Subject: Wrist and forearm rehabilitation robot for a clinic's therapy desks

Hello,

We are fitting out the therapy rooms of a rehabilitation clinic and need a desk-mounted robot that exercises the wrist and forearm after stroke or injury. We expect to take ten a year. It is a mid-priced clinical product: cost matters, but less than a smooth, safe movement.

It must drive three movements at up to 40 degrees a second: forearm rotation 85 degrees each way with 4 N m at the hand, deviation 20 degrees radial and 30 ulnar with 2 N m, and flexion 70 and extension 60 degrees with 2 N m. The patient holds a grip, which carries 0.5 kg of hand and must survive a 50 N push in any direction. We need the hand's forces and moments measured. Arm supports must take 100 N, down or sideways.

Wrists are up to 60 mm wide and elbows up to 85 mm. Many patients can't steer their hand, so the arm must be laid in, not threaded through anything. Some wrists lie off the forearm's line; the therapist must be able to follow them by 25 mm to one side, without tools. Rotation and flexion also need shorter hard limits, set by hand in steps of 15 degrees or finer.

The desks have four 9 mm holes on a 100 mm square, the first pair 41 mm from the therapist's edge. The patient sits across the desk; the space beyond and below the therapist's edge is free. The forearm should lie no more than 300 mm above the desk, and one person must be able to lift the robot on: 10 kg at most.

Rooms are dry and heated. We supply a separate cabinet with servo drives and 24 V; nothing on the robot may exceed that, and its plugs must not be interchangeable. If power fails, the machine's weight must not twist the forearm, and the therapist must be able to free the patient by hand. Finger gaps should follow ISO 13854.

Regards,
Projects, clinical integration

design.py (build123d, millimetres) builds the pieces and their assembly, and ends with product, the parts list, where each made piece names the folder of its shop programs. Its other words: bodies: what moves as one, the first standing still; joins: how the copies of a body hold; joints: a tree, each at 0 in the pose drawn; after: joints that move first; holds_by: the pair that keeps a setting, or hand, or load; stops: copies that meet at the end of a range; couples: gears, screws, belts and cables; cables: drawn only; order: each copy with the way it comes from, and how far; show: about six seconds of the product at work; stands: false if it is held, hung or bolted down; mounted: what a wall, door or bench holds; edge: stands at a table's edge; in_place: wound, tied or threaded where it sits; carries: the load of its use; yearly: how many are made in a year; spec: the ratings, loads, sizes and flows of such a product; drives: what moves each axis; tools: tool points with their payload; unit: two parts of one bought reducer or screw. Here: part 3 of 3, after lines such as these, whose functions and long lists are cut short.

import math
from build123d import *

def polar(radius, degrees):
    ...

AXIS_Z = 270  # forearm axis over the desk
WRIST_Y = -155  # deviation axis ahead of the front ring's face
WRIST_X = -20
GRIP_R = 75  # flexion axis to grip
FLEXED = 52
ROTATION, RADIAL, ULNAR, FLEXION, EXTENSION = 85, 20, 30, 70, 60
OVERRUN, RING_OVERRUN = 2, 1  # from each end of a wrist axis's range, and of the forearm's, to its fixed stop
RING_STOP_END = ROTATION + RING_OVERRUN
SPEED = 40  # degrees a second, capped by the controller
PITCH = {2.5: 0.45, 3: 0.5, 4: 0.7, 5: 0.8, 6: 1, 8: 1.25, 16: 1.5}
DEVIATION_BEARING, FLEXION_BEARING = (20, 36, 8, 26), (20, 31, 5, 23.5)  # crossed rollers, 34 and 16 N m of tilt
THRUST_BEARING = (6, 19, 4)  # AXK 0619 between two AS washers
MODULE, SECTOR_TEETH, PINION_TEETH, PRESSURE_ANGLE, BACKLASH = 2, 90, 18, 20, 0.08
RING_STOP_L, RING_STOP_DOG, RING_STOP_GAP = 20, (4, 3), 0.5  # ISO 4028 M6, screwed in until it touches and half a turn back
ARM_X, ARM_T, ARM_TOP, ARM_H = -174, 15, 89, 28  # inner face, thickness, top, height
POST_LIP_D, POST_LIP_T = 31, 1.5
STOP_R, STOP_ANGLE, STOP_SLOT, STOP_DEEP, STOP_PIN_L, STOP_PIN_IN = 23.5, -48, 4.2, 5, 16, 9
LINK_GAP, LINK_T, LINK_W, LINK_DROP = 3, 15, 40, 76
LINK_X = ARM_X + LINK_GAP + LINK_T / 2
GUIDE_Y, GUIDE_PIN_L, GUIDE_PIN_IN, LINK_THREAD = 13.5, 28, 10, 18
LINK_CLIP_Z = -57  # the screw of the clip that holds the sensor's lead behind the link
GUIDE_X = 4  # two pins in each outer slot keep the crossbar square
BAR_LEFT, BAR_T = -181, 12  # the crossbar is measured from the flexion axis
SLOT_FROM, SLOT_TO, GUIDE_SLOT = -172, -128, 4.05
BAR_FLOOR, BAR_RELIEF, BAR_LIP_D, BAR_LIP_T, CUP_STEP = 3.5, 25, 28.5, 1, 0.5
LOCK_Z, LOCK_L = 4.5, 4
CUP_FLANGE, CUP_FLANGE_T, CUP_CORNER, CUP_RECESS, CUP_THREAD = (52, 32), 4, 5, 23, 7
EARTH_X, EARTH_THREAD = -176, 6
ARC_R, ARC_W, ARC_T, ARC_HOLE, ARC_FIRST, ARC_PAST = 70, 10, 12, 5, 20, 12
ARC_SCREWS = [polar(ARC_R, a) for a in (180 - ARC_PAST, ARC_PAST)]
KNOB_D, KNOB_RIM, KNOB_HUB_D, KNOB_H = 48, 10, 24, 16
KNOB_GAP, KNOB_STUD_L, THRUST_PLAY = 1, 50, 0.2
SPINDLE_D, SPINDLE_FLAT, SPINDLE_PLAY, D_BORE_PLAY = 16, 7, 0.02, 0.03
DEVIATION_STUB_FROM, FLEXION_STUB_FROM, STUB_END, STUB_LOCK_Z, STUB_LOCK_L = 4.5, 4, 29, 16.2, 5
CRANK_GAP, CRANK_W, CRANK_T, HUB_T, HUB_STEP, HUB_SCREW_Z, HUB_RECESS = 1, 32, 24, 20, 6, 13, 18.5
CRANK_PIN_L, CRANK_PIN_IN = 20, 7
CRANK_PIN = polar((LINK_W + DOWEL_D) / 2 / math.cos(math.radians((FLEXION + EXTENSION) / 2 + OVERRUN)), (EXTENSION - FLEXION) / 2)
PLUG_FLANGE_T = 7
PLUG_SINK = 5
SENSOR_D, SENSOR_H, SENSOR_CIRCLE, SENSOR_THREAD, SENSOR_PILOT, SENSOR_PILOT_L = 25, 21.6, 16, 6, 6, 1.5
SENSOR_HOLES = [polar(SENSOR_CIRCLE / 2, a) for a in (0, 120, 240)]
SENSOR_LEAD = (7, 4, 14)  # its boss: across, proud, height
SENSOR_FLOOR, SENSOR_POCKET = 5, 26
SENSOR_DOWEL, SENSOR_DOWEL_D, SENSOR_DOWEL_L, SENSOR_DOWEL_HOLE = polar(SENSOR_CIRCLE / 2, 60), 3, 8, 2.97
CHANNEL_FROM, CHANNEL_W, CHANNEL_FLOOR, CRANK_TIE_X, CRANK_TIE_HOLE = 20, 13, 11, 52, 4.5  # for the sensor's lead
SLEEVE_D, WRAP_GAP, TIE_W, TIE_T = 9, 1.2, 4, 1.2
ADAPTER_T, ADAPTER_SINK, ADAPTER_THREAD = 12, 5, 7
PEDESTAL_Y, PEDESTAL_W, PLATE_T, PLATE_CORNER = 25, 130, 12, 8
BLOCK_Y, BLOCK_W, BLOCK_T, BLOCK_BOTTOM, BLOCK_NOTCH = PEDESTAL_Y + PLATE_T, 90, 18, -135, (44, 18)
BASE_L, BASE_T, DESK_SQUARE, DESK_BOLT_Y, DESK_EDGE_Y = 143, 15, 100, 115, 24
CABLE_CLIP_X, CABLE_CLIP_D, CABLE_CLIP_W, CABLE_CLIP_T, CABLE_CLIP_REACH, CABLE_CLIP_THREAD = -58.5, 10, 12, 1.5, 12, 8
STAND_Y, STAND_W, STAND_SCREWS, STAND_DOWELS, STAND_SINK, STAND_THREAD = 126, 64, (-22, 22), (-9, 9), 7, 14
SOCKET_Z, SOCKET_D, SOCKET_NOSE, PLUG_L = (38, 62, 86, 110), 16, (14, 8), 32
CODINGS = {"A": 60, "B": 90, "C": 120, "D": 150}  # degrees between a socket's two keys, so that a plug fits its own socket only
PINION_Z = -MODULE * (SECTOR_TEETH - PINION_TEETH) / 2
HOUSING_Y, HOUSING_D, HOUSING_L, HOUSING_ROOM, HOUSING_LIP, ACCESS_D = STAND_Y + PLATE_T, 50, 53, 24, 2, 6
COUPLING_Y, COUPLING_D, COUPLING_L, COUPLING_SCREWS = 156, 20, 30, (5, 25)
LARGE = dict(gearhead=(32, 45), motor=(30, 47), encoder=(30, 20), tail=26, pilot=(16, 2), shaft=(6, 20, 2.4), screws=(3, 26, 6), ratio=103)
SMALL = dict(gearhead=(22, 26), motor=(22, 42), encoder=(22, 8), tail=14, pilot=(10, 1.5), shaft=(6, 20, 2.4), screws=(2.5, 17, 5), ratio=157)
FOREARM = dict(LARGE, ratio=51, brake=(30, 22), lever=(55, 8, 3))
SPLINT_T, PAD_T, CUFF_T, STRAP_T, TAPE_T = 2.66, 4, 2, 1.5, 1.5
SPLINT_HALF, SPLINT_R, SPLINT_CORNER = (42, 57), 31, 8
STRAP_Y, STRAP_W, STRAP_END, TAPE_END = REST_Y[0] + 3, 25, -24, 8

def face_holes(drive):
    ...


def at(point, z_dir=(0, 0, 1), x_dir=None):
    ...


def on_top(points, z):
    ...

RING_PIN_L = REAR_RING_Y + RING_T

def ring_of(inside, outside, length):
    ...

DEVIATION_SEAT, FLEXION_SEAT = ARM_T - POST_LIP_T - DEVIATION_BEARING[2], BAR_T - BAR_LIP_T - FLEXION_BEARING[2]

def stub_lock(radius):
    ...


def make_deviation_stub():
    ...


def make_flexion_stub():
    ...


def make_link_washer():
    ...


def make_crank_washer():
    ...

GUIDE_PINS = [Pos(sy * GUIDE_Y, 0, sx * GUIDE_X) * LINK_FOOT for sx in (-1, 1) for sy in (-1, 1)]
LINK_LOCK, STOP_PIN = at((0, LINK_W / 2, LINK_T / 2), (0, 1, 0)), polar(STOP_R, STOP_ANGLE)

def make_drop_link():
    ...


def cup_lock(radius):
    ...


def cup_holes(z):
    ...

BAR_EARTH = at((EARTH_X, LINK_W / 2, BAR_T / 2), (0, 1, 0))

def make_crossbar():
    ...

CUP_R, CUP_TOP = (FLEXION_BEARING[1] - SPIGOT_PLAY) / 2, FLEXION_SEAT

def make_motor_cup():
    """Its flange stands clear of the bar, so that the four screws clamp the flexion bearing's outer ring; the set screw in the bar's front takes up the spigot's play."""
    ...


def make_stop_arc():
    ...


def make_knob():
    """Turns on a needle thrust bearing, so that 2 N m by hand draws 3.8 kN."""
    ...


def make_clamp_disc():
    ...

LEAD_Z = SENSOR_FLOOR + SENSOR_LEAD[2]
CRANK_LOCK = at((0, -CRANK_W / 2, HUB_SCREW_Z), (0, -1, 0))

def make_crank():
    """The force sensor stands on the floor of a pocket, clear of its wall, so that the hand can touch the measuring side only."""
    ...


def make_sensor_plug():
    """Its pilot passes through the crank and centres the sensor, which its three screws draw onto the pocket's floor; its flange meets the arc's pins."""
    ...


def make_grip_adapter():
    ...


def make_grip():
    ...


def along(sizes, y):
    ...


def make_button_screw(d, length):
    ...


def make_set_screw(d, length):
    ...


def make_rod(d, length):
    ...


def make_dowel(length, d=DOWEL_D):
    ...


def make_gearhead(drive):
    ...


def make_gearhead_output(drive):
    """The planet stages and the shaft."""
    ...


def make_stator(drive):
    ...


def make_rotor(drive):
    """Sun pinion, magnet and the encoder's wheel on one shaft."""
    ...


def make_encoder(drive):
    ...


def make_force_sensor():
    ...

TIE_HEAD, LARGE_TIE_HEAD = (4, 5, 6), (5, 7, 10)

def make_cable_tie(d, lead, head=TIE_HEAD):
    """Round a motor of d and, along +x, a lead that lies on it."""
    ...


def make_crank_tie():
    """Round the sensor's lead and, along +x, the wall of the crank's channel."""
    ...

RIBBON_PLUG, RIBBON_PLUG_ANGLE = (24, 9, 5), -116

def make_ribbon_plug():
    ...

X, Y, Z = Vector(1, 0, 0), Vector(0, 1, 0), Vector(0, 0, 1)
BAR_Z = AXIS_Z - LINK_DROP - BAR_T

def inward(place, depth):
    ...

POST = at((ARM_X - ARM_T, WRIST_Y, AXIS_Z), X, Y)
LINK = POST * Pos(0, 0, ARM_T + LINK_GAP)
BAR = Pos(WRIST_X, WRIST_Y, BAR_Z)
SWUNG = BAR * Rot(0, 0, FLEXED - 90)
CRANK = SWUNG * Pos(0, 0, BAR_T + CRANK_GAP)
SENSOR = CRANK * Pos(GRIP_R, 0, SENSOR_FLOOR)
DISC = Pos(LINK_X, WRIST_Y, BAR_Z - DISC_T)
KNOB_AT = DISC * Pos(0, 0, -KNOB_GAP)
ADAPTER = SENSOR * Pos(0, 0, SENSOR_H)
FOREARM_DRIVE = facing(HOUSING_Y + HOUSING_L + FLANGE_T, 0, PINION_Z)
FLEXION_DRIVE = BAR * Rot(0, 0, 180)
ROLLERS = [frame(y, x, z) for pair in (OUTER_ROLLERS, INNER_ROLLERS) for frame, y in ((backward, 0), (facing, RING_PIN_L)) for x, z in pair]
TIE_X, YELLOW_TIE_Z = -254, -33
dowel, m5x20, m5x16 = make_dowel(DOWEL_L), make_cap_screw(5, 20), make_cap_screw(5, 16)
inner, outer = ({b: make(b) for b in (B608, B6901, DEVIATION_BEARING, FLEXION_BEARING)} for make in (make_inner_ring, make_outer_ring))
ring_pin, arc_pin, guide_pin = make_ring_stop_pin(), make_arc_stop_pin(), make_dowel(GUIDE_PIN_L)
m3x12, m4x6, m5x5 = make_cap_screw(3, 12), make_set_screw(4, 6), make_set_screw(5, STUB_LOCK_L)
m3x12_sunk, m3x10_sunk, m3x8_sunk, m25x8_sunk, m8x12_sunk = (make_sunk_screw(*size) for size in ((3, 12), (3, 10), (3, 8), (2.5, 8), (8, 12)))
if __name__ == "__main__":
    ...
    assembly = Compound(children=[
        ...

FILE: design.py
        POST * Pos(0, 0, DEVIATION_SEAT) * outer[DEVIATION_BEARING],  # Deviation bearing outer-1
        POST * make_deviation_stub(),  # Deviation stub-1
        *[p * stub_lock(drive["shaft"][2] + STUB_LOCK_L) * m5x5 for p, drive in ((POST, LARGE), (SWUNG, SMALL))],  # Stub set screw
        *[p * m8x12_sunk for p in (LINK * Pos(0, 0, LINK_T), CRANK * Pos(0, 0, HUB_T))],  # Hub screw
        POST * Pos(0, 0, ARM_T - POST_LIP_T) * make_link_washer(),  # Link washer-1
        at((TIE_X, WRIST_Y, AXIS_Z), X, Z) * make_cable_tie(LARGE["motor"][0], SLEEVE_D, LARGE_TIE_HEAD),  # White tie-1
        LINK * make_drop_link(),  # Drop link-1
        LINK * inward(LINK_LOCK, LINK_W / 2 - SPINDLE_FLAT - 10) * make_set_screw(4, 10),  # Link set screw-1
        LINK * Pos(*STOP_PIN, STOP_PIN_IN - STOP_PIN_L) * make_dowel(STOP_PIN_L),  # Deviation stop pin-1
        *[LINK * inward(p, GUIDE_PIN_IN) * guide_pin for p in GUIDE_PINS],  # Guide pin
        DISC * make_clamp_disc(),  # Clamp disc-1
        inward(DISC, THRUST_BEARING[2]) * ring_of(THRUST_BEARING[0] + THRUST_PLAY, *THRUST_BEARING[1:]),  # Knob bearing-1
        KNOB_AT * make_knob(),  # Knob-1
        KNOB_AT * Pos(0, 0, KNOB_STUD_L - KNOB_H) * make_rod(6, KNOB_STUD_L),  # Knob stud-1
        BAR * make_crossbar(),  # Crossbar-1
        BAR * Pos(0, 0, -ARC_T) * make_stop_arc(),  # Stop arc-1
        *[BAR * p * m5x20 for p in on_top(ARC_SCREWS, BAR_T)],  # Arc screw
        BAR * Rot(0, 0, RIBBON_PLUG_ANGLE + 90) * Pos(0, -ARC_R - 1, -ARC_T) * make_ribbon_plug(),  # Ribbon plug-1
        BAR * BAR_EARTH * Pos(0, 0, 0.8) * make_button_screw(3, 6),  # Earth screw-1
        BAR * BAR_EARTH * ring_of(3.2, 7, 0.8),  # Earth terminal-1
        FLEXION_DRIVE * make_gearhead(SMALL),  # Flexion gearhead-1
        SWUNG * make_gearhead_output(SMALL),  # Flexion gearhead output-1
        FLEXION_DRIVE * make_stator(SMALL),  # Flexion stator-1
        FLEXION_DRIVE * make_rotor(SMALL),  # Flexion rotor-1
        FLEXION_DRIVE * make_encoder(SMALL),  # Flexion encoder-1
        BAR * Pos(0, 0, YELLOW_TIE_Z) * make_cable_tie(SMALL["motor"][0], 2),  # Yellow tie-1
        *[BAR * p * m25x8_sunk for p in on_top(face_holes(SMALL), BAR_FLOOR)],  # Gearhead screw
        BAR * make_motor_cup(),  # Motor cup-1
        *[BAR * p * m3x10_sunk for p in cup_holes(-CUP_FLANGE_T)],  # Cup screw
        BAR * cup_lock(CUP_R + LOCK_L) * make_set_screw(3, LOCK_L),  # Cup set screw-1
        BAR * Pos(0, 0, FLEXION_SEAT) * inner[FLEXION_BEARING],  # Flexion bearing inner-1
        BAR * Pos(0, 0, FLEXION_SEAT) * outer[FLEXION_BEARING],  # Flexion bearing outer-1
        SWUNG * make_flexion_stub(),  # Flexion stub-1
        SWUNG * Pos(0, 0, BAR_T - BAR_LIP_T) * make_crank_washer(),  # Crank washer-1
        CRANK * make_crank(),  # Crank-1
        CRANK * inward(CRANK_LOCK, CRANK_W / 2 - SPINDLE_FLAT - 8) * make_set_screw(4, 8),  # Crank set screw-1
        CRANK * Pos(GRIP_R, 0) * make_sensor_plug(),  # Sensor plug-1
        CRANK * Pos(*CRANK_PIN, CRANK_PIN_IN - CRANK_PIN_L) * make_dowel(CRANK_PIN_L),  # Flexion stop pin-1
        inward(SENSOR, SENSOR_FLOOR) * Pos(*SENSOR_DOWEL) * make_dowel(SENSOR_DOWEL_L, SENSOR_DOWEL_D),  # Sensor dowel-1
        CRANK * at((CRANK_TIE_X, 0, LEAD_Z), X, Y) * make_crank_tie(),  # Black tie-1
        *[CRANK * at((GRIP_R + x, y, PLUG_SINK - PLUG_FLANGE_T), -Z) * m3x12 for x, y in SENSOR_HOLES],  # Sensor screw
        SENSOR * make_force_sensor(),  # Force sensor-1
        ADAPTER * make_grip_adapter(),  # Grip adapter-1
        *[ADAPTER * p * m3x12 for p in on_top(SENSOR_HOLES, ADAPTER_T - ADAPTER_SINK)],  # Adapter screw
        ADAPTER * Pos(0, 0, ADAPTER_T - ADAPTER_THREAD + 20) * make_rod(6, 20),  # Grip stud-1
        ADAPTER * Pos(0, 0, ADAPTER_T) * make_grip(),  # Grip-1
    ])


# ================================================================ product
def copies(piece, *numbers):
    """copies("Pin", 3) names Pin-1 to Pin-3; copies("Pin", 3, 4) names Pin-3 to Pin-4."""
    first, last = numbers if len(numbers) == 2 else (1, numbers[0])
    return [f"{piece}-{k}" for k in range(first, last + 1)]


def one(*pieces):
    return [f"{piece}-1" for piece in pieces]


def made(piece, material, finish, **more):
    return {piece: {"folder": piece.lower().replace(" ", "_"), "material": material, "finish": finish, **more}}


def bought(piece, name, finish="stainless steel", **more):
    return {piece: {"bought": name, "finish": finish, **more}}


def thread(male, d, place, length, pitch=None):
    return {"male": male, "d": d, "pitch": pitch or PITCH[d], "from": list(place.position), "to": list(inward(place, length).position)}


MOTOR_PARTS = {"gearhead": "blackened steel", "gearhead output": "steel", "stator": "stainless steel", "rotor": "steel", "encoder": "black plastic", "brake": "blackened steel"}


def gearmotor(axis, drive, name, grams):
    holes = [thread(False, drive["screws"][0], p, drive["screws"][2]) for p in on_top(face_holes(drive), 0)]
    return {f"{axis} {part}": {"bought": name, "finish": finish, "grams": g, **({"threads": holes} if part == "gearhead" else {})} for (part, finish), g in zip(MOTOR_PARTS.items(), grams)}


def put(what, way, travel):
    return {"put": what if isinstance(what, list) else [what], "from": list(way), "travel": travel}


def group(name, steps, way, travel):
    return [{"group": name, "steps": steps}, put("@" + name, way, travel)]


def first(*what):
    return {"put": list(what)}


def bearing(kind, k):
    return [f"{kind} bearing inner-{k}", f"{kind} bearing outer-{k}"]


def unit(axis, drive):
    return [f"{axis} {part}-1" for part in MOTOR_PARTS if part != "brake" or part in drive]


def lead(d, finish, start, end, *stations):
    """A cable through (body, x, y, z) stations, z from the forearm axis; start and end are its directions there."""
    points = [Vector(x, y, AXIS_Z + z) for _, x, y, z in stations]
    ways = [Vector(start), *[(b - a).normalized() + (c - b).normalized() for a, b, c in zip(points, points[1:], points[2:])], Vector(end)]
    return {"d": d, "finish": finish, "through": [[s[0], [round(v, 1) for v in p], [round(v, 2) for v in w.normalized()]] for s, p, w in zip(stations, points, ways)]}


def beside(stations, dx, dy):
    return [(body, x + dx, y + dy, z) for body, x, y, z in stations]


def bundle_tie(finish, station, half_width, half_depth):
    """A tie round a hanging bundle."""
    body, x, y, z = station
    loop = [(body, x + half_width * c, y + half_depth * s, z) for c, s in (polar(1, a) for a in range(90, 451, 60))]
    return lead(2.5, finish, -X, -X, *loop)


def spiral_wrap(cable):
    """One turn from each of the cable's stations to the next, with a gap between them."""
    def shifted(station, by):
        body, point, way = station
        return [body, [round(p + by * w, 1) for p, w in zip(point, way)], way]

    stations = cable["through"]
    return [{"d": SLEEVE_D, "finish": "#b9bdd0 plastic", "through": [shifted(a, WRAP_GAP / 2), shifted(b, -WRAP_GAP / 2)]} for a, b in zip(stations, stations[1:])]


def to_plug(k):
    z = SOCKET_Z[k] - AXIS_Z
    return [("pedestal", -34, 60, z), ("pedestal", 0, STAND_Y - PLUG_L, z)]


def over_edge(k):
    """From a hanging loop up over the desk's edge, and through a clip behind the pedestal to its plug."""
    x, z, y = -112 + 10 * k, SOCKET_Z[k] - AXIS_Z, BLOCK_Y + CABLE_CLIP_T + CABLE_CLIP_D / 2
    clip = [("pedestal", CABLE_CLIP_X + s * (CABLE_CLIP_W / 2 + 2), y, z) for s in (-1, 1)]
    return [("pedestal", x - 8, -40, -375), ("pedestal", x, 4, -275 + 8 * k), ("pedestal", x + 18, y - 5, z - 5), *clip, ("pedestal", -18, 57, z), to_plug(k)[-1]]


ALU, STAINLESS, BRIGHT = "aluminium 6061-T6", "stainless steel 303", "aluminium"
FOREARM_NAME = "gearmotor 32 mm: brushless motor 24 V 60 W 55 mNm with Hall sensors, planetary gearbox 51:1 for 6 N m, multi-turn absolute encoder, spring brake 24 V 0.1 N m with hand release lever"
LARGE_NAME = "gearmotor 32 mm: brushless motor 24 V 60 W 55 mNm with Hall sensors, planetary gearbox 103:1 for 6 N m, encoder 500 lines"
SMALL_NAME = "gearmotor 22 mm: brushless motor 24 V 40 W 36 mNm with Hall sensors, high-torque planetary gearbox 157:1 for 4.3 N m, encoder 500 lines"
MILLED = ("Base", "Pedestal", "Guide block", "Motor stand", "Saddle", "Pinion guard", "Front ring", "Rear ring", "Wrist bracket", "Side arm", "Post", "Motor plate", "Drop link", "Crossbar", "Motor cup", "Stop arc", "Crank")
TURNED = ("Pinion housing", "Bearing spacer", "Motor flange", "Front spacer", "Rear spacer", "Clamp disc", "Knob", "Sensor plug", "Grip adapter", "Grip")
SCREWS = {
    "Pedestal screw": "ISO4762 M5x20", "Stand screw": "ISO4762 M6x20", "Saddle screw": "ISO4762 M5x16", "Roller screw": "ISO7380 M8x35",
    "Coupling screw": "ISO4026 M4x6", "Flange screw": "ISO10642 M3x12", "Housing screw": "ISO4762 M4x70", "Splint screw": "ISO10642 M3x10",
    "Front tip screw": "ISO4762 M6x25", "Rear tip screw": "ISO4762 M6x70", "Arm screw": "ISO4762 M5x20", "Bracket screw": "ISO4762 M5x25",
    "Post screw": "ISO4762 M6x35", "Mount screw": "ISO10642 M3x8", "Plate screw": "ISO10642 M3x8", "Link set screw": "ISO4026 M4x10",
    "Knob stud": "ROD M6x50", "Arc screw": "ISO4762 M5x20", "Earth screw": "ISO7380 M3x6", "Gearhead screw": "ISO10642 M2.5x8",
    "Crank set screw": "ISO4026 M4x8", "Sensor screw": "ISO4762 M3x12", "Adapter screw": "ISO4762 M3x12", "Grip stud": "ROD M6x20",
    "Clip screw": "ISO7380 M4x8", "Pinion clip": "DIN6799 6", "Sensor dowel": "ISO2338 3x8", "Rest dowel": "ISO2338 3x8",
    "Stub set screw": "ISO4026 M5x5", "Cup screw": "ISO10642 M3x10", "Cup set screw": "ISO4026 M3x4",
    **{f"{kind} dowel": "ISO2338 4x12" for kind in ("Foot", "Block", "Stand", "Arm", "Post", "Bracket")},
}
# name, and grams of the rings
BEARINGS = {"Roller": ("BEARING 6901", {}), "Pinion": ("BEARING 608", {}), "Deviation": ("crossed roller bearing 20 x 36 x 8", {"inner": 13, "outer": 27}), "Flexion": ("crossed roller bearing 20 x 31 x 5", {"inner": 4.6, "outer": 10.2})}
CUFF_TAPES = one("Cuff hook tape", "Cuff rear hook tape") + copies("Cuff loop tape", 2)
TYRES = copies("Flanged roller", 4) + copies("Plain roller", 4)
STUDS = copies("Roller stud", 4) + copies("Eccentric stud", 4)
POLES = dict.fromkeys(CODINGS, "3 poles of 8 A and 12 of 2 A") | {"A": "19 poles of 1 A"}
FLEXION_AT = [WRIST_X, WRIST_Y, BAR_Z + BAR_T]
GRIP_AT = [SENSOR.position.X, SENSOR.position.Y, AXIS_Z]  # the middle of the fist, level with the wrist
CRANK_SIDE, SLID = (CRANK * Pos(0, -1)).position - CRANK.position, LINK_X - WRIST_X
SLIDE = [SLID + GUIDE_X - SLOT_TO, SLID - GUIDE_X - SLOT_FROM]

# The hanging loops are free, and long enough for the forearm's whole range; their points go with the nearest body
IN_CHANNEL = [("crank", *(CRANK * Pos(x, 0, LEAD_Z + rise - AXIS_Z)).position) for x, rise in ((GRIP_R - SENSOR_D / 2 - SENSOR_LEAD[1], 0), (CRANK_TIE_X - 2, 0), (34, 5), (14, 11.5))]
# 250 long from the crank's tie to the link's clip, where full flexion at the slide's end needs 217; it bows back behind the crossbar, beside the splint
SERVICE_LOOP = [("cradle", -27, -148, -43), ("cradle", -48, -137, -44), ("link", -60, -122, -51), ("link", -68, -97, -70), ("link", -88, -87, -83), ("link", -111, -94, -87), ("link", -129, -114, -80), ("link", -141, -124, -73)]
IN_LINK_CLIP = [("link", LINK_X + s * LINK_T / 2, WRIST_Y + (LINK_W + CABLE_CLIP_D) / 2 + CABLE_CLIP_T, LINK_CLIP_Z - CABLE_CLIP_REACH) for s in (1, -1)]
IN_WRAP = lead(5, "#1c2230 rubber", -X, -Z, IN_LINK_CLIP[1], ("link", -192, -141, -61), ("ring", -201, -180, -22), ("ring", -215, -189, 11), ("ring", -233, -173, 24), ("ring", TIE_X, WRIST_Y, 19.5), ("ring", -268, -139, 12), ("ring", -266, -131, -20), ("ring", -254, -148, -68))
DROP = [("ring", -251, -157, -76), ("ring", -244, -157, -102), ("ring", -241, -155, -152), ("pedestal", -232, -135, -315), ("pedestal", -180, -95, -440)]
UNDER_BAR = [("cradle", -72, -140, -104), ("cradle", -103, -140, -130), ("cradle", -99, -140, -188), ("pedestal", -88, -125, -300), ("pedestal", -92, -85, -405)]

product = {
    "name": "Wrist and forearm rehabilitation robot",
    "yearly": 10,
    "pieces": {
        **{k: v for piece in MILLED + TURNED for k, v in made(piece, ALU, BRIGHT).items()},
        **{k: v for piece in ("Roller stud", "Eccentric stud", "Arc stop pin") for k, v in made(piece, STAINLESS, "stainless steel").items()},
        **{k: v for piece in ("Deviation stub", "Flexion stub") for k, v in made(piece, "alloy steel 42CrMo4", "blackened steel").items()},
        **made("Flanged roller", "acetal (POM)", "#dfe3e0 plastic"),
        **made("Plain roller", "acetal (POM)", "#dfe3e0 plastic"),
        **made("Pinion shaft", "steel C45", "blackened steel"),
        **made("Toothed sector", "steel C45", "nickel"),
        **made("Link washer", "free-cutting steel 11SMnPb30", "blackened steel"),
        **made("Crank washer", "free-cutting steel 11SMnPb30", "blackened steel"),
        **{k: v for piece in ("Splint", "Wrist splint", "Elbow rest") for k, v in made(piece, "aluminium 5052-H32", "white paint").items()},
        **{k: v for piece in ("Splint pad", "Wrist pad", "Elbow pad") for k, v in made(piece, "foam", "white foam").items()},
        **made("Cuff", "leather", "#43363e leather"),
        **made("Cuff tab", "leather", "#43363e leather"),
        **made("Wrist strap", "fabric", "white fabric"),
        **made("Elbow strap", "fabric", "white fabric"),
        **{piece: {"bought": name, "finish": "stainless steel"} for piece, name in SCREWS.items()},
        **{f"{kind} bearing {ring}": {"bought": name, "finish": finish, **({"grams": grams[ring]} if grams else {})} for kind, (name, grams) in BEARINGS.items() for ring, finish in (("inner", "steel"), ("outer", "dark grey steel"))},
        **gearmotor("Forearm", FOREARM, FOREARM_NAME, (115, 80, 185, 55, 20, 45)),
        **gearmotor("Deviation", LARGE, LARGE_NAME, (115, 80, 185, 55, 20)),
        **gearmotor("Flexion", SMALL, SMALL_NAME, (50, 35, 85, 25, 5)),
        **bought("Deviation stop pin", "hardened dowel pin ISO 8734 4 x 16", "steel", grams=1.6),
        **bought("Flexion stop pin", "hardened dowel pin ISO 8734 4 x 20", "steel", grams=2),
        **bought("Guide pin", "hardened dowel pin ISO 8734 4 x 28", "steel", grams=2.8),
        **bought("Forearm stop screw", "set screw with dog point ISO 4028 M6 x 20, 45H", "blackened steel", grams=3, threads=[thread(True, 6, Pos(0, 0, RING_STOP_L - RING_STOP_DOG[1]), RING_STOP_L - RING_STOP_DOG[1] - 1)]),
        **bought("Hub screw", "ISO10642 M8x12", "blackened steel"),
        **bought("Knob bearing", "needle thrust bearing AXK 0619 with two AS washers, 6 x 19 x 4", "steel", grams=6),
        **bought("Cuff hook tape", "sew-on hook tape 40 mm", "black fabric", material="fabric", grams=2),
        **bought("Cuff rear hook tape", "sew-on hook tape 40 mm, cut longer", "black fabric", material="fabric", grams=2),
        **bought("Cuff loop tape", "sew-on loop tape 40 mm", "black fabric", material="fabric", grams=1),
        **bought("Strap hook tape", "self-adhesive hook tape 25 mm", "white fabric", material="fabric", grams=2),
        **bought("Elbow hook tape", "self-adhesive hook tape 50 mm", "white fabric", material="fabric", grams=5),
        **bought("Pin keeper", "ORING 3.5x1", "black rubber", material="rubber NBR"),
        **bought("Cable clip", "P-clip 10 mm for M4", "black plastic", material="PA6", grams=1),
        **bought("Ring stop pin", "ball lock pin 8 x 80", grams=36),
        **bought("Coupling", "jaw coupling 20 x 30, bores 8 and 6, 5 N m", BRIGHT, grams=20, threads=[thread(False, 4, at((COUPLING_D / 2, 0, z), X), 7) for z in COUPLING_SCREWS]),
        **bought("Force sensor", "six-axis force and torque sensor 25 mm, 250 N, 6 N m, safe overload 43 N m, 5 V", grams=63, threads=[thread(False, 3, p, SENSOR_THREAD) for p in on_top(SENSOR_HOLES, SENSOR_H) + [at((x, y, 0), -Z) for x, y in SENSOR_HOLES]]),
        **{k: v for c in CODINGS for k, v in bought(f"Socket {c}", f"panel feed-through socket M16, coding {c}, {POLES[c]}", "nickel", grams=22, threads=[thread(True, SOCKET_D, Pos(), PLATE_T), thread(True, SOCKET_NOSE[0], Pos(0, 0, -PLATE_T), SOCKET_NOSE[1], 1)]).items()},
        **{k: v for c in CODINGS for k, v in bought(f"Plug {c}", f"cable plug with M14 coupling nut and cable grip, coding {c}, {POLES[c]}", "black plastic", grams=18, threads=[thread(False, SOCKET_NOSE[0], Pos(0, 0, SOCKET_NOSE[1]), SOCKET_NOSE[1], 1)]).items()},
        **bought("Ribbon plug", "keyed ribbon cable connector, 10 poles, on an adhesive mount", "#d8dee0 plastic", grams=2),
        **bought("Earth terminal", "ring terminal M3", "tin"),
        **bought("White tie", "cable tie 4 mm", "white plastic", material="PA6", grams=1, flexible=True),
        **bought("Black tie", "cable tie 4 mm, black", "black plastic", material="PA6", grams=1, flexible=True),
        **bought("Yellow tie", "cable tie 4 mm, short", "#d9d84a plastic", material="PA6", grams=1, flexible=True),
    },
    "bodies": {
        "pedestal": ["Base-1"],
        **{f"roller {k + 1}": [tyre, *copies("Roller bearing outer", 2 * k + 1, 2 * k + 2)] for k, tyre in enumerate(TYRES)},
        "pinion": one("Pinion shaft", "Pinion clip", "Coupling", "Forearm gearhead output") + copies("Pinion bearing inner", 2) + copies("Coupling screw", 2),
        "forearm rotor": one("Forearm rotor"),
        "ring": one("Front ring", "Rear ring", "Toothed sector", "Side arm", "Post", "Motor plate", "Deviation bearing outer", "Deviation gearhead", "Deviation stator", "Deviation encoder", "White tie")
        + copies("Mount screw", 4) + copies("Plate screw", 4)
        + one("Wrist bracket", "Wrist splint", "Wrist pad", "Strap hook tape", "Wrist strap") + copies("Bracket dowel", 2) + copies("Bracket screw", 2) + copies("Rest dowel", 2) + copies("Splint screw", 5, 8)
        + [c for piece in ("Front spacer", "Rear spacer", "Front tip screw", "Rear tip screw", "Arm dowel", "Arm screw", "Post dowel", "Post screw") for c in copies(piece, 2)],
        "deviation rotor": one("Deviation rotor"),
        "link": one("Drop link", "Deviation stub", "Link washer", "Link set screw", "Deviation stop pin", "Deviation gearhead output", "Deviation bearing inner", "Stub set screw", "Hub screw", "Clamp disc")
        + copies("Guide pin", 4) + ["Cable clip-4", "Clip screw-4"],
        "knob": one("Knob", "Knob stud", "Knob bearing"),
        "cradle": one("Crossbar", "Stop arc", "Ribbon plug", "Earth screw", "Earth terminal", "Motor cup", "Cup set screw", "Flexion bearing outer", "Flexion gearhead", "Flexion stator", "Flexion encoder", "Yellow tie")
        + copies("Arc screw", 2) + copies("Gearhead screw", 4) + copies("Cup screw", 4),
        "flexion rotor": one("Flexion rotor"),
        "crank": one("Crank", "Flexion stub", "Crank washer", "Crank set screw", "Flexion gearhead output", "Flexion bearing inner", "Flexion stop pin", "Sensor plug", "Sensor dowel", "Force sensor", "Black tie", "Grip adapter", "Grip stud", "Grip")
        + copies("Sensor screw", 3) + copies("Adapter screw", 3) + ["Stub set screw-2", "Hub screw-2"],
    },
    # Every screw and set screw, and the grip on its stud, goes in with medium threadlocker; the knob's thread in the drop link is greased.
    "joins": [
        *[[f"Roller bearing outer-{2 * k + j}", tyre, "press"] for k, tyre in enumerate(TYRES) for j in (1, 2)],
        *[[f"{kind} dowel-{k}", piece, "press"] for kind, piece in (("Foot", "Base-1"), ("Block", "Guide block-1"), ("Stand", "Base-1"), ("Arm", "Front ring-1"), ("Post", "Post-1"), ("Bracket", "Wrist bracket-1"), ("Rest", "Wrist bracket-1")) for k in (1, 2)],
        *[[pin, "Saddle-1", "press"] for pin in copies("Rest dowel", 3, 4)],
        *[[ring, "Pinion shaft-1", "press"] for ring in copies("Pinion bearing inner", 2)],
        *[[f"{axis} bearing inner-1", f"{axis} stub-1", "press"] for axis in ("Deviation", "Flexion")],
        *[[pin, "Drop link-1", "press"] for pin in ("Deviation stop pin-1", *copies("Guide pin", 4))],
        *[[pin, "Crank-1", "press"] for pin in one("Flexion stop pin", "Sensor dowel")],
        *[[pin, "Base-1", "rests"] for pin in copies("Ring stop pin", 2) + copies("Arc stop pin", 2)],
        ["Pinion clip-1", "Pinion shaft-1", "snap"],
        ["Knob stud-1", "Knob-1", "glue"],  # high-strength threadlocker, so that the stud turns with the knob
        ["Splint pad-1", "Splint-1", "glue"],
        *[[piece, "Wrist splint-1", "glue"] for piece in one("Wrist pad", "Strap hook tape")],
        *[[piece, "Elbow rest-1", "glue"] for piece in one("Elbow pad", "Elbow hook tape")],
        ["Wrist strap-1", "Strap hook tape-1", "sew"],  # at its right end only
        ["Elbow strap-1", "Elbow hook tape-1", "sew"],  # at its right end only
        *[[piece, "Cuff-1", "sew"] for piece in ["Cuff tab-1", *CUFF_TAPES]],
        ["Ribbon plug-1", "Stop arc-1", "glue"],
        ["White tie-1", "Deviation stator-1", "tie"],
        ["Yellow tie-1", "Flexion stator-1", "tie"],
        ["Black tie-1", "Crank-1", "tie"],
    ],
    "joints": [
        {"name": "forearm", "type": "hinge", "on": "pedestal", "moves": "ring", "at": [0, RING_PIN_L / 2, AXIS_Z], "axis": [0, 1, 0], "range": [-ROTATION, ROTATION]},
        {"name": "deviation", "type": "hinge", "on": "ring", "moves": "link", "at": [ARM_X - ARM_T + DEVIATION_SEAT + DEVIATION_BEARING[2] / 2, WRIST_Y, AXIS_Z], "axis": [1, 0, 0], "range": [-RADIAL, ULNAR]},
        {"name": "knob", "type": "screw", "on": "link", "moves": "knob", "at": [LINK_X, WRIST_Y, BAR_Z + BAR_T], "axis": [0, 0, -1], "pitch": PITCH[6], "range": [0, 180]},  # half a turn frees the slide; turned on, it comes out
        {"name": "wrist offset", "type": "slide", "on": "link", "moves": "cradle", "at": [LINK_X, WRIST_Y, BAR_Z + BAR_T], "axis": [1, 0, 0], "range": SLIDE, "after": {"knob": 180}, "holds_by": ["Clamp disc-1", "Crossbar-1"]},
        {"name": "flexion", "type": "hinge", "on": "cradle", "moves": "crank", "at": FLEXION_AT, "axis": [0, 0, 1], "range": [-EXTENSION - FLEXED, FLEXION - FLEXED]},
        {"name": "pinion", "type": "hinge", "on": "pedestal", "moves": "pinion", "at": [0, HOUSING_Y, AXIS_Z + PINION_Z], "axis": [0, 1, 0]},
        {"name": "forearm rotor", "type": "hinge", "on": "pedestal", "moves": "forearm rotor", "at": list((FOREARM_DRIVE * Pos(0, 0, -70)).position), "axis": [0, 1, 0]},
        {"name": "deviation rotor", "type": "hinge", "on": "ring", "moves": "deviation rotor", "at": list((POST * Pos(0, 0, -70)).position), "axis": [1, 0, 0]},
        {"name": "flexion rotor", "type": "hinge", "on": "cradle", "moves": "flexion rotor", "at": list((BAR * Pos(0, 0, -47)).position), "axis": [0, 0, 1]},
        *[{"name": f"roller {k + 1}", "type": "hinge", "on": "pedestal", "moves": f"roller {k + 1}", "at": list((p * Pos(0, 0, 8)).position), "axis": [0, 1, 0]} for k, p in enumerate(ROLLERS)],
    ],
    "stops": [{"joint": "forearm", "at": end, "between": ["Forearm stop screw-1", "Toothed sector-1"]} for end in (-RING_STOP_END, RING_STOP_END)]
    + [{"joint": "deviation", "at": end, "between": ["Deviation stop pin-1", "Post-1"]} for end in (-RADIAL - OVERRUN, ULNAR + OVERRUN)]
    + [{"joint": "flexion", "at": end - FLEXED, "between": ["Flexion stop pin-1", "Crossbar-1"]} for end in (-EXTENSION - OVERRUN, FLEXION + OVERRUN)]
    + [{"joint": "wrist offset", "at": end, "between": [pin, "Crossbar-1"]} for end, pin in zip(SLIDE, ("Guide pin-3", "Guide pin-1"))],
    "couples": [
        {"follows": "pinion", "drive": "forearm", "ratio": SECTOR_TEETH / PINION_TEETH, "between": ["Pinion shaft-1", "Toothed sector-1"]},
        {"follows": "forearm rotor", "drive": "pinion", "ratio": FOREARM["ratio"], "between": one("Forearm rotor", "Forearm gearhead output"), "unit": True},
        {"follows": "deviation rotor", "drive": "deviation", "ratio": LARGE["ratio"], "between": one("Deviation rotor", "Deviation gearhead output"), "unit": True},
        {"follows": "flexion rotor", "drive": "flexion", "ratio": SMALL["ratio"], "between": one("Flexion rotor", "Flexion gearhead output"), "unit": True},
        *[{"follows": f"roller {k + 1}", "drive": "forearm", "between": [tyre, "Rear ring-1" if k % 4 > 1 else "Front ring-1"], "friction": True} for k, tyre in enumerate(TYRES)],
    ],
    # Forearm: 55 mNm x 51 x 0.7 x 5 x 0.95 = 9.3 N m. Deviation: 55 mNm x 103 x 0.7 = 4 N m. Flexion: 36 mNm x 157 x 0.7 = 4 N m.
    # Flexion needs 2 N m and 0.6 of weight when the forearm is turned. Its servo drive stops at 2.3 A, which is 4.1 N m, under the gearbox's 4.3.
    # The controller takes each link's weight off and gives way at 3 N m at the hand in flexion (3.6 with the weight, under the rated 3.9), and at 5 N m on the other axes.
    # So a wrist that pushes with more than 40 N takes the crank with it; the full 50 N across the crank is borne by the stop pins, not by the gearbox.
    "drives": [
        {"joint": "forearm", "by": one("Forearm stator", "Forearm rotor"), "rated": 9, "peak": 13.5, "speed": SPEED, "brake": True},
        {"joint": "deviation", "by": one("Deviation stator", "Deviation rotor"), "rated": 3.9, "peak": 5.8, "speed": SPEED},
        {"joint": "flexion", "by": one("Flexion stator", "Flexion rotor"), "rated": 3.9, "peak": 4.1, "speed": SPEED},
    ],
    "tools": [{"on": "Grip-1", "at": GRIP_AT, "payload_kg": 0.5}],

    # The cabinet stands apart: isolated medical supply 24 V 10 A, a 4 A fuse and a 5 A servo drive for each motor, 5 V 1 A for the sensors.
    # The patient's and the therapist's stop buttons open a two-channel relay there, which takes the 24 V from all three drives and from the brake.
    # The forearm's encoder is absolute and needs no homing. Before a patient is seated, each wrist axis seeks both of its fixed stops at low current and takes its zero from them;
    # if they lie closer than 54 and 134 degrees, a pin has been left in, and the drives stay off. Nothing on the arm carries more than 24 V.
    # Socket D, drive 1: forearm motor (three phases 0.5 mm2, 24 V 2.7 A, peak 4 A), its Hall sensors and encoder (5 V 0.1 A), and its brake (24 V 0.15 A, from the drive's brake output).
    # Socket B, drive 2: deviation motor (the same), its Hall sensors and encoder.
    # Socket C, drive 3: flexion motor (three phases 0.34 mm2, 24 V 2.2 A, limited to 2.3 A), its Hall sensors and encoder.
    # Socket A, acquisition card: force sensor (5 V 0.1 A; six bridges, supply and screen on 15 poles) and the cradle's earth lead.
    "cables": [
        # tied into the crank's channel, led low over the flexion axis, and clipped behind the drop link
        lead(SLEEVE_D, "#1c2230 rubber", CRANK.position - (CRANK * Pos(1, 0)).position, -X, *IN_CHANNEL, *SERVICE_LOOP, *IN_LINK_CLIP),
        IN_WRAP,
        *spiral_wrap(IN_WRAP),
        lead(5, "grey rubber", -Z, Y, ("ring", -254, -148, -68), *beside(DROP[1:], 0, 5), *over_edge(0)),
        *[lead(2.4, colour, (1, 0, -1), Y, ("ring", -269 + 4 * k, -157, -15), ("ring", -251 + 3.5 * k, -159, -38 + k), *beside(DROP, 2.5 * (k + 1), 0), *over_edge(1)) for k, colour in enumerate(("white plastic", "#7a2630 plastic", "black plastic"))],
        *[lead(2.4, colour, (1, 0, -1), Y, ("ring", -278 + 2 * k, -161 + 2 * k, -14), ("ring", -263 + 3 * k, -159, -42), *beside(DROP, 2.5 * (k - 2), 0), *over_edge(1)) for k, colour in enumerate(("#b9b23c plastic", "#3f8f6a plastic", "#4a5fa8 plastic"))],
        lead(4, "#9a9aa6 plastic", X, Y, ("ring", -281, -155, -22), ("ring", -266, -158, -45), *beside(DROP, -8.3, 0), *over_edge(1)),
        lead(2.5, "black rubber", Y, Y, ("cradle", WRIST_X + EARTH_X, -134, -82), ("cradle", -213, -127, -91), ("cradle", -206, -132, -130), ("ring", -236, -134, -167), ("ring", -300, -132, -176), ("ring", -326, -130, -215), *beside(DROP[3:], -20, 8), *over_edge(0)),
        *[lead(2.4, colour, -X, Y, ("cradle", -31, -154 + 2.5 * k, -126 + k), ("cradle", -46, -150 + 2.5 * k, -111 + k), *beside(UNDER_BAR, 4 * k - 4, 2.5 * k), *over_edge(2)) for k, colour in enumerate(("#2a5cb0 plastic", "#c0503a plastic", "#2f6f66 plastic"))],
        lead(2.4, "#9a9aa6 plastic", -X, -Y, ("cradle", -31, -152, -160), ("cradle", -44, -158, -140), ("cradle", -42, -195, -112), ("cradle", -48, -214.5, -102.5)),
        lead(5, "#9a9aa6 plastic", (-1, 0.4, 0), Y, ("cradle", -62, -213.5, -102.5), ("cradle", -80, -192, -130), ("cradle", -86, -155, -150), *beside(UNDER_BAR[2:], 12, -3), *over_edge(2)),
        *[bundle_tie(finish, station, 12.5, 7) for finish, station in zip(("black plastic", "white plastic", "black plastic"), beside(DROP[:3], -1, 2))],
        bundle_tie("black plastic", beside(UNDER_BAR, 0, 2.5)[1], 8, 6),
        *[lead(d, colour, -Z, Y, ("pedestal", 0, y, z), ("pedestal", -20, y - 25, -135), ("pedestal", -62 + d, 160, -182), ("pedestal", -80 + d, 110, -186), ("pedestal", -70, 66, -170), *to_plug(3)) for d, colour, y, z in ((5, "#5a4448 plastic", 277, -87), (3, "#c9c2bd plastic", 299, -98), (2.4, "black plastic", 320, -84))],
    ],
    "order": [
        first("Base-1"),
        put(copies("Foot dowel", 2), -Y, 15),
        put(copies("Stand dowel", 2), Z, 15),
        *group("pedestal", [first("Guide block-1"), put(copies("Block dowel", 2), -Y, 15), put("Pedestal-1", -Y, 20), put(copies("Pedestal screw", 4, 5), -Y, 30)], -Y, 30),
        put(copies("Pedestal screw", 3), -Y, 30),
        *[
            step
            for k, (tyre, stud) in enumerate(zip(TYRES, STUDS))
            for out in [Y if k % 4 > 1 else -Y]
            for step in group(f"roller {k + 1}", [first(tyre), put(bearing("Roller", 2 * k + 2), -out, 20), put(bearing("Roller", 2 * k + 1), out, 20), put(stud, -out, 30)], out, 30) + [put(f"Roller screw-{k + 1}", out, 45)]
        ],
        *group("rear rings", [first("Rear ring-1"), put(copies("Front spacer", 2), -Y, 10), put(copies("Rear spacer", 2), Y, 10), put("Toothed sector-1", Y, 10), put(copies("Rear tip screw", 2), Y, 85)], Y, 70),
        *group("front ring", [
            first("Front ring-1"),
            *group("wrist bracket", [first("Wrist bracket-1"), put(copies("Bracket dowel", 2), Y, 15), put(copies("Rest dowel", 2), Z, 15)], -Y, 15),
            put(copies("Bracket screw", 2), Y, 35),
        ], -Y, 30),
        put(copies("Front tip screw", 2), -Y, 40),
        *group("forearm drive", [
            first("Motor stand-1"),
            put("Pinion shaft-1", -Y, 50),
            put(bearing("Pinion", 1), Y, 40),
            put("Bearing spacer-1", Y, 35),
            put(bearing("Pinion", 2), Y, 30),
            put("Pinion clip-1", -X, 15),
            put("Pinion housing-1", Y, 40),
            put("Coupling-1", Y, 35),
            put("Coupling screw-1", X, 30),
            *group("forearm motor", [first(*unit("Forearm", FOREARM)), put("Motor flange-1", -Y, 30), put(copies("Flange screw", 4), -Y, 30)], Y, 30),
            put(copies("Housing screw", 4), Y, 80),
            put("Coupling screw-2", X, 30),
            put(one(*[f"Socket {c}" for c in CODINGS]), Y, 30),
        ], Z, 20),
        put(copies("Stand screw", 2), -Z, 30),
        put("Forearm stop screw-1", Y, 25),
        {"group": "saddle", "steps": [first("Saddle-1"), put("Pinion guard-1", -Z, 10), put(copies("Saddle screw", 5, 6), Z, 25)]},
        {"put": ["@saddle"], "path": [list(-19 * Y), list(100 * Z)]},
        put(copies("Saddle screw", 4), Z, 25),
        put(copies("Arm dowel", 2), -X, 15),
        put("Side arm-1", -X, 15),
        put(copies("Arm screw", 2), -X, 30),
        *group("post", [
            first("Post-1"),
            put(copies("Post dowel", 2), Z, 15),
            *group("deviation motor", [
                first(*unit("Deviation", LARGE)),
                put("Motor plate-1", X, 30),
                put(copies("Mount screw", 4), X, 30),
                *group("deviation stub", [first("Deviation stub-1"), put(bearing("Deviation", 1), X, 35)], X, 25),
                put("Stub set screw-1", Y, 15),
            ], -X, 40),
            *[{"put": copies("Plate screw", k, k + 1), "path": [list(-15 * X), list(side * 30 * Z)]} for k, side in ((1, -1), (3, 1))],
            put("Link washer-1", X, 25),
            *group("link", [first("Drop link-1"), put("Deviation stop pin-1", -X, 20), put(copies("Guide pin", 4), -Z, 20)], X, 25),
            put("Hub screw-1", X, 20),
            put("Link set screw-1", Z, 20),
            put("Cable clip-4", Y, 15),
            put("Clip screw-4", Y, 15),
        ], -Z, 20),
        put(copies("Post screw", 2), Z, 45),
        *group("cradle", [
            first("Crossbar-1"),
            *group("flexion motor", [
                first(*unit("Flexion", SMALL)),
                put("Motor cup-1", Z, 30),
                put(copies("Gearhead screw", 4), Z, 25),
                *group("flexion stub", [first("Flexion stub-1"), put(bearing("Flexion", 1), Z, 30)], Z, 25),
                put("Stub set screw-2", (CRANK * Pos(1, 0)).position - CRANK.position, 15),
            ], -Z, 35),
            put(copies("Cup screw", 4), -Z, 20),
            put("Cup set screw-1", -Y, 15),
            put("Stop arc-1", -Z, 15),
            put(copies("Arc screw", 2), Z, 30),
            put("Ribbon plug-1", -Z, 10),
            put("Earth terminal-1", Y, 10),
            put("Earth screw-1", Y, 15),
            put("Crank washer-1", Z, 25),
            *group("crank", [
                first("Crank-1"),
                put(one("Sensor dowel", "Flexion stop pin"), -Z, 15),
                put("Sensor plug-1", -Z, 15),
                put("Force sensor-1", Z, 25),
                put(copies("Sensor screw", 3), -Z, 20),
                put("Grip adapter-1", Z, 10),
                put(copies("Adapter screw", 3), Z, 20),
                put("Grip stud-1", Z, 15),
                put("Grip-1", Z, 20),
            ], Z, 25),
            put("Hub screw-2", Z, 20),
            put("Crank set screw-1", CRANK_SIDE, 15),
        ], -Z, 20),
        put("Clamp disc-1", -Z, 15),
        *group("knob", [first("Knob-1"), put("Knob stud-1", Z, 20), put("Knob bearing-1", Z, 45)], -Z, 40),
        # the cuff is laid open on the saddle, the splint is screwed down on it from above, and its flap is closed last
        *group("cuff", [first("Cuff-1"), put("Cuff tab-1", -X, 5), *[{"put": [tape], "in_place": "wound"} for tape in CUFF_TAPES]], Z, 100),
        put("Splint-1", Y, 220),
        put(copies("Splint screw", 4), Z, 20),
        put("Splint pad-1", Y, 220),
        put("Wrist splint-1", Z, 60),
        put(copies("Splint screw", 5, 8), Z, 20),
        put("Wrist pad-1", Z, 60),
        {"put": ["Strap hook tape-1"], "in_place": "wound"},
        {"put": ["Wrist strap-1"], "in_place": "wound"},
        put(copies("Rest dowel", 3, 4), Z, 15),
        *group("elbow rest", [first("Elbow rest-1"), put("Elbow hook tape-1", -Z, 60)], Z, 60),
        put(copies("Splint screw", 9, 12), Z, 20),
        put("Elbow pad-1", Z, 60),
        {"put": ["Elbow strap-1"], "in_place": "wound"},
        put(one(*[f"Plug {c}" for c in CODINGS]), -Y, 15),
        put(copies("Cable clip", 3), Y, 15),
        put(copies("Clip screw", 3), Y, 15),
        {"put": one("White tie", "Yellow tie", "Black tie"), "in_place": "tied"},
        put(copies("Ring stop pin", 2), Z, 20),
        *[step for k in (1, 2) for step in group(f"arc pin {k}", [first(f"Arc stop pin-{k}"), put(f"Pin keeper-{k}", -Z, 8)], Z, 20)],
    ],
    "show": [
        {"move": {"knob": 180}, "seconds": 0.2},
        {"move": {"wrist offset": -WRIST_X}, "seconds": 0.4},
        {"move": {"knob": 0}, "seconds": 0.2},
        {"move": {"flexion": -EXTENSION - FLEXED}, "seconds": 2.8},
        {"move": {"flexion": -FLEXED, "deviation": ULNAR - 2, "forearm": 55}, "seconds": 1.5},
        {"move": {"deviation": 2 - RADIAL, "forearm": -40}, "seconds": 2.4},
        {"move": {"deviation": 0, "forearm": 0, "flexion": 0}, "seconds": 1.3},
    ],
    "carries": [{"on": [rest], "newtons": 100, "way": list(way)} for rest in one("Splint", "Wrist splint", "Elbow rest") for way in (-Z, X)],  # a patient who leans on them, and the reaction of the wrist
    "stands": False,
    "mounted": ["Base-1"],  # four M8 bolts through the desk
    "edge": [0, -1, -DESK_EDGE_Y],
    "spec": {
        "grams": 7500,
        "volts": 24,
        "watts": 150,
        "loads": [
            *[{"on": "Grip-1", "newtons": 50, "way": list(way), "at": GRIP_AT} for way in (X, Y, -Z)],
            {"on": "Elbow rest-1", "newtons": 100, "way": list(Z)},  # an upper arm that lifts against its strap
            {"on": "Wrist splint-1", "newtons": 100, "way": list(X), "at": [along(SPLINT_HALF, STRAP_Y + STRAP_W / 2) - SPLINT_T, STRAP_Y + STRAP_W / 2, AXIS_Z]},
            {"joint": "forearm", "newton_metres": 4}, {"joint": "deviation", "newton_metres": 2}, {"joint": "flexion", "newton_metres": 2},
        ],
        "mates": [["Base-1", f"holes {DESK_SQUARE}"]],
    },
}
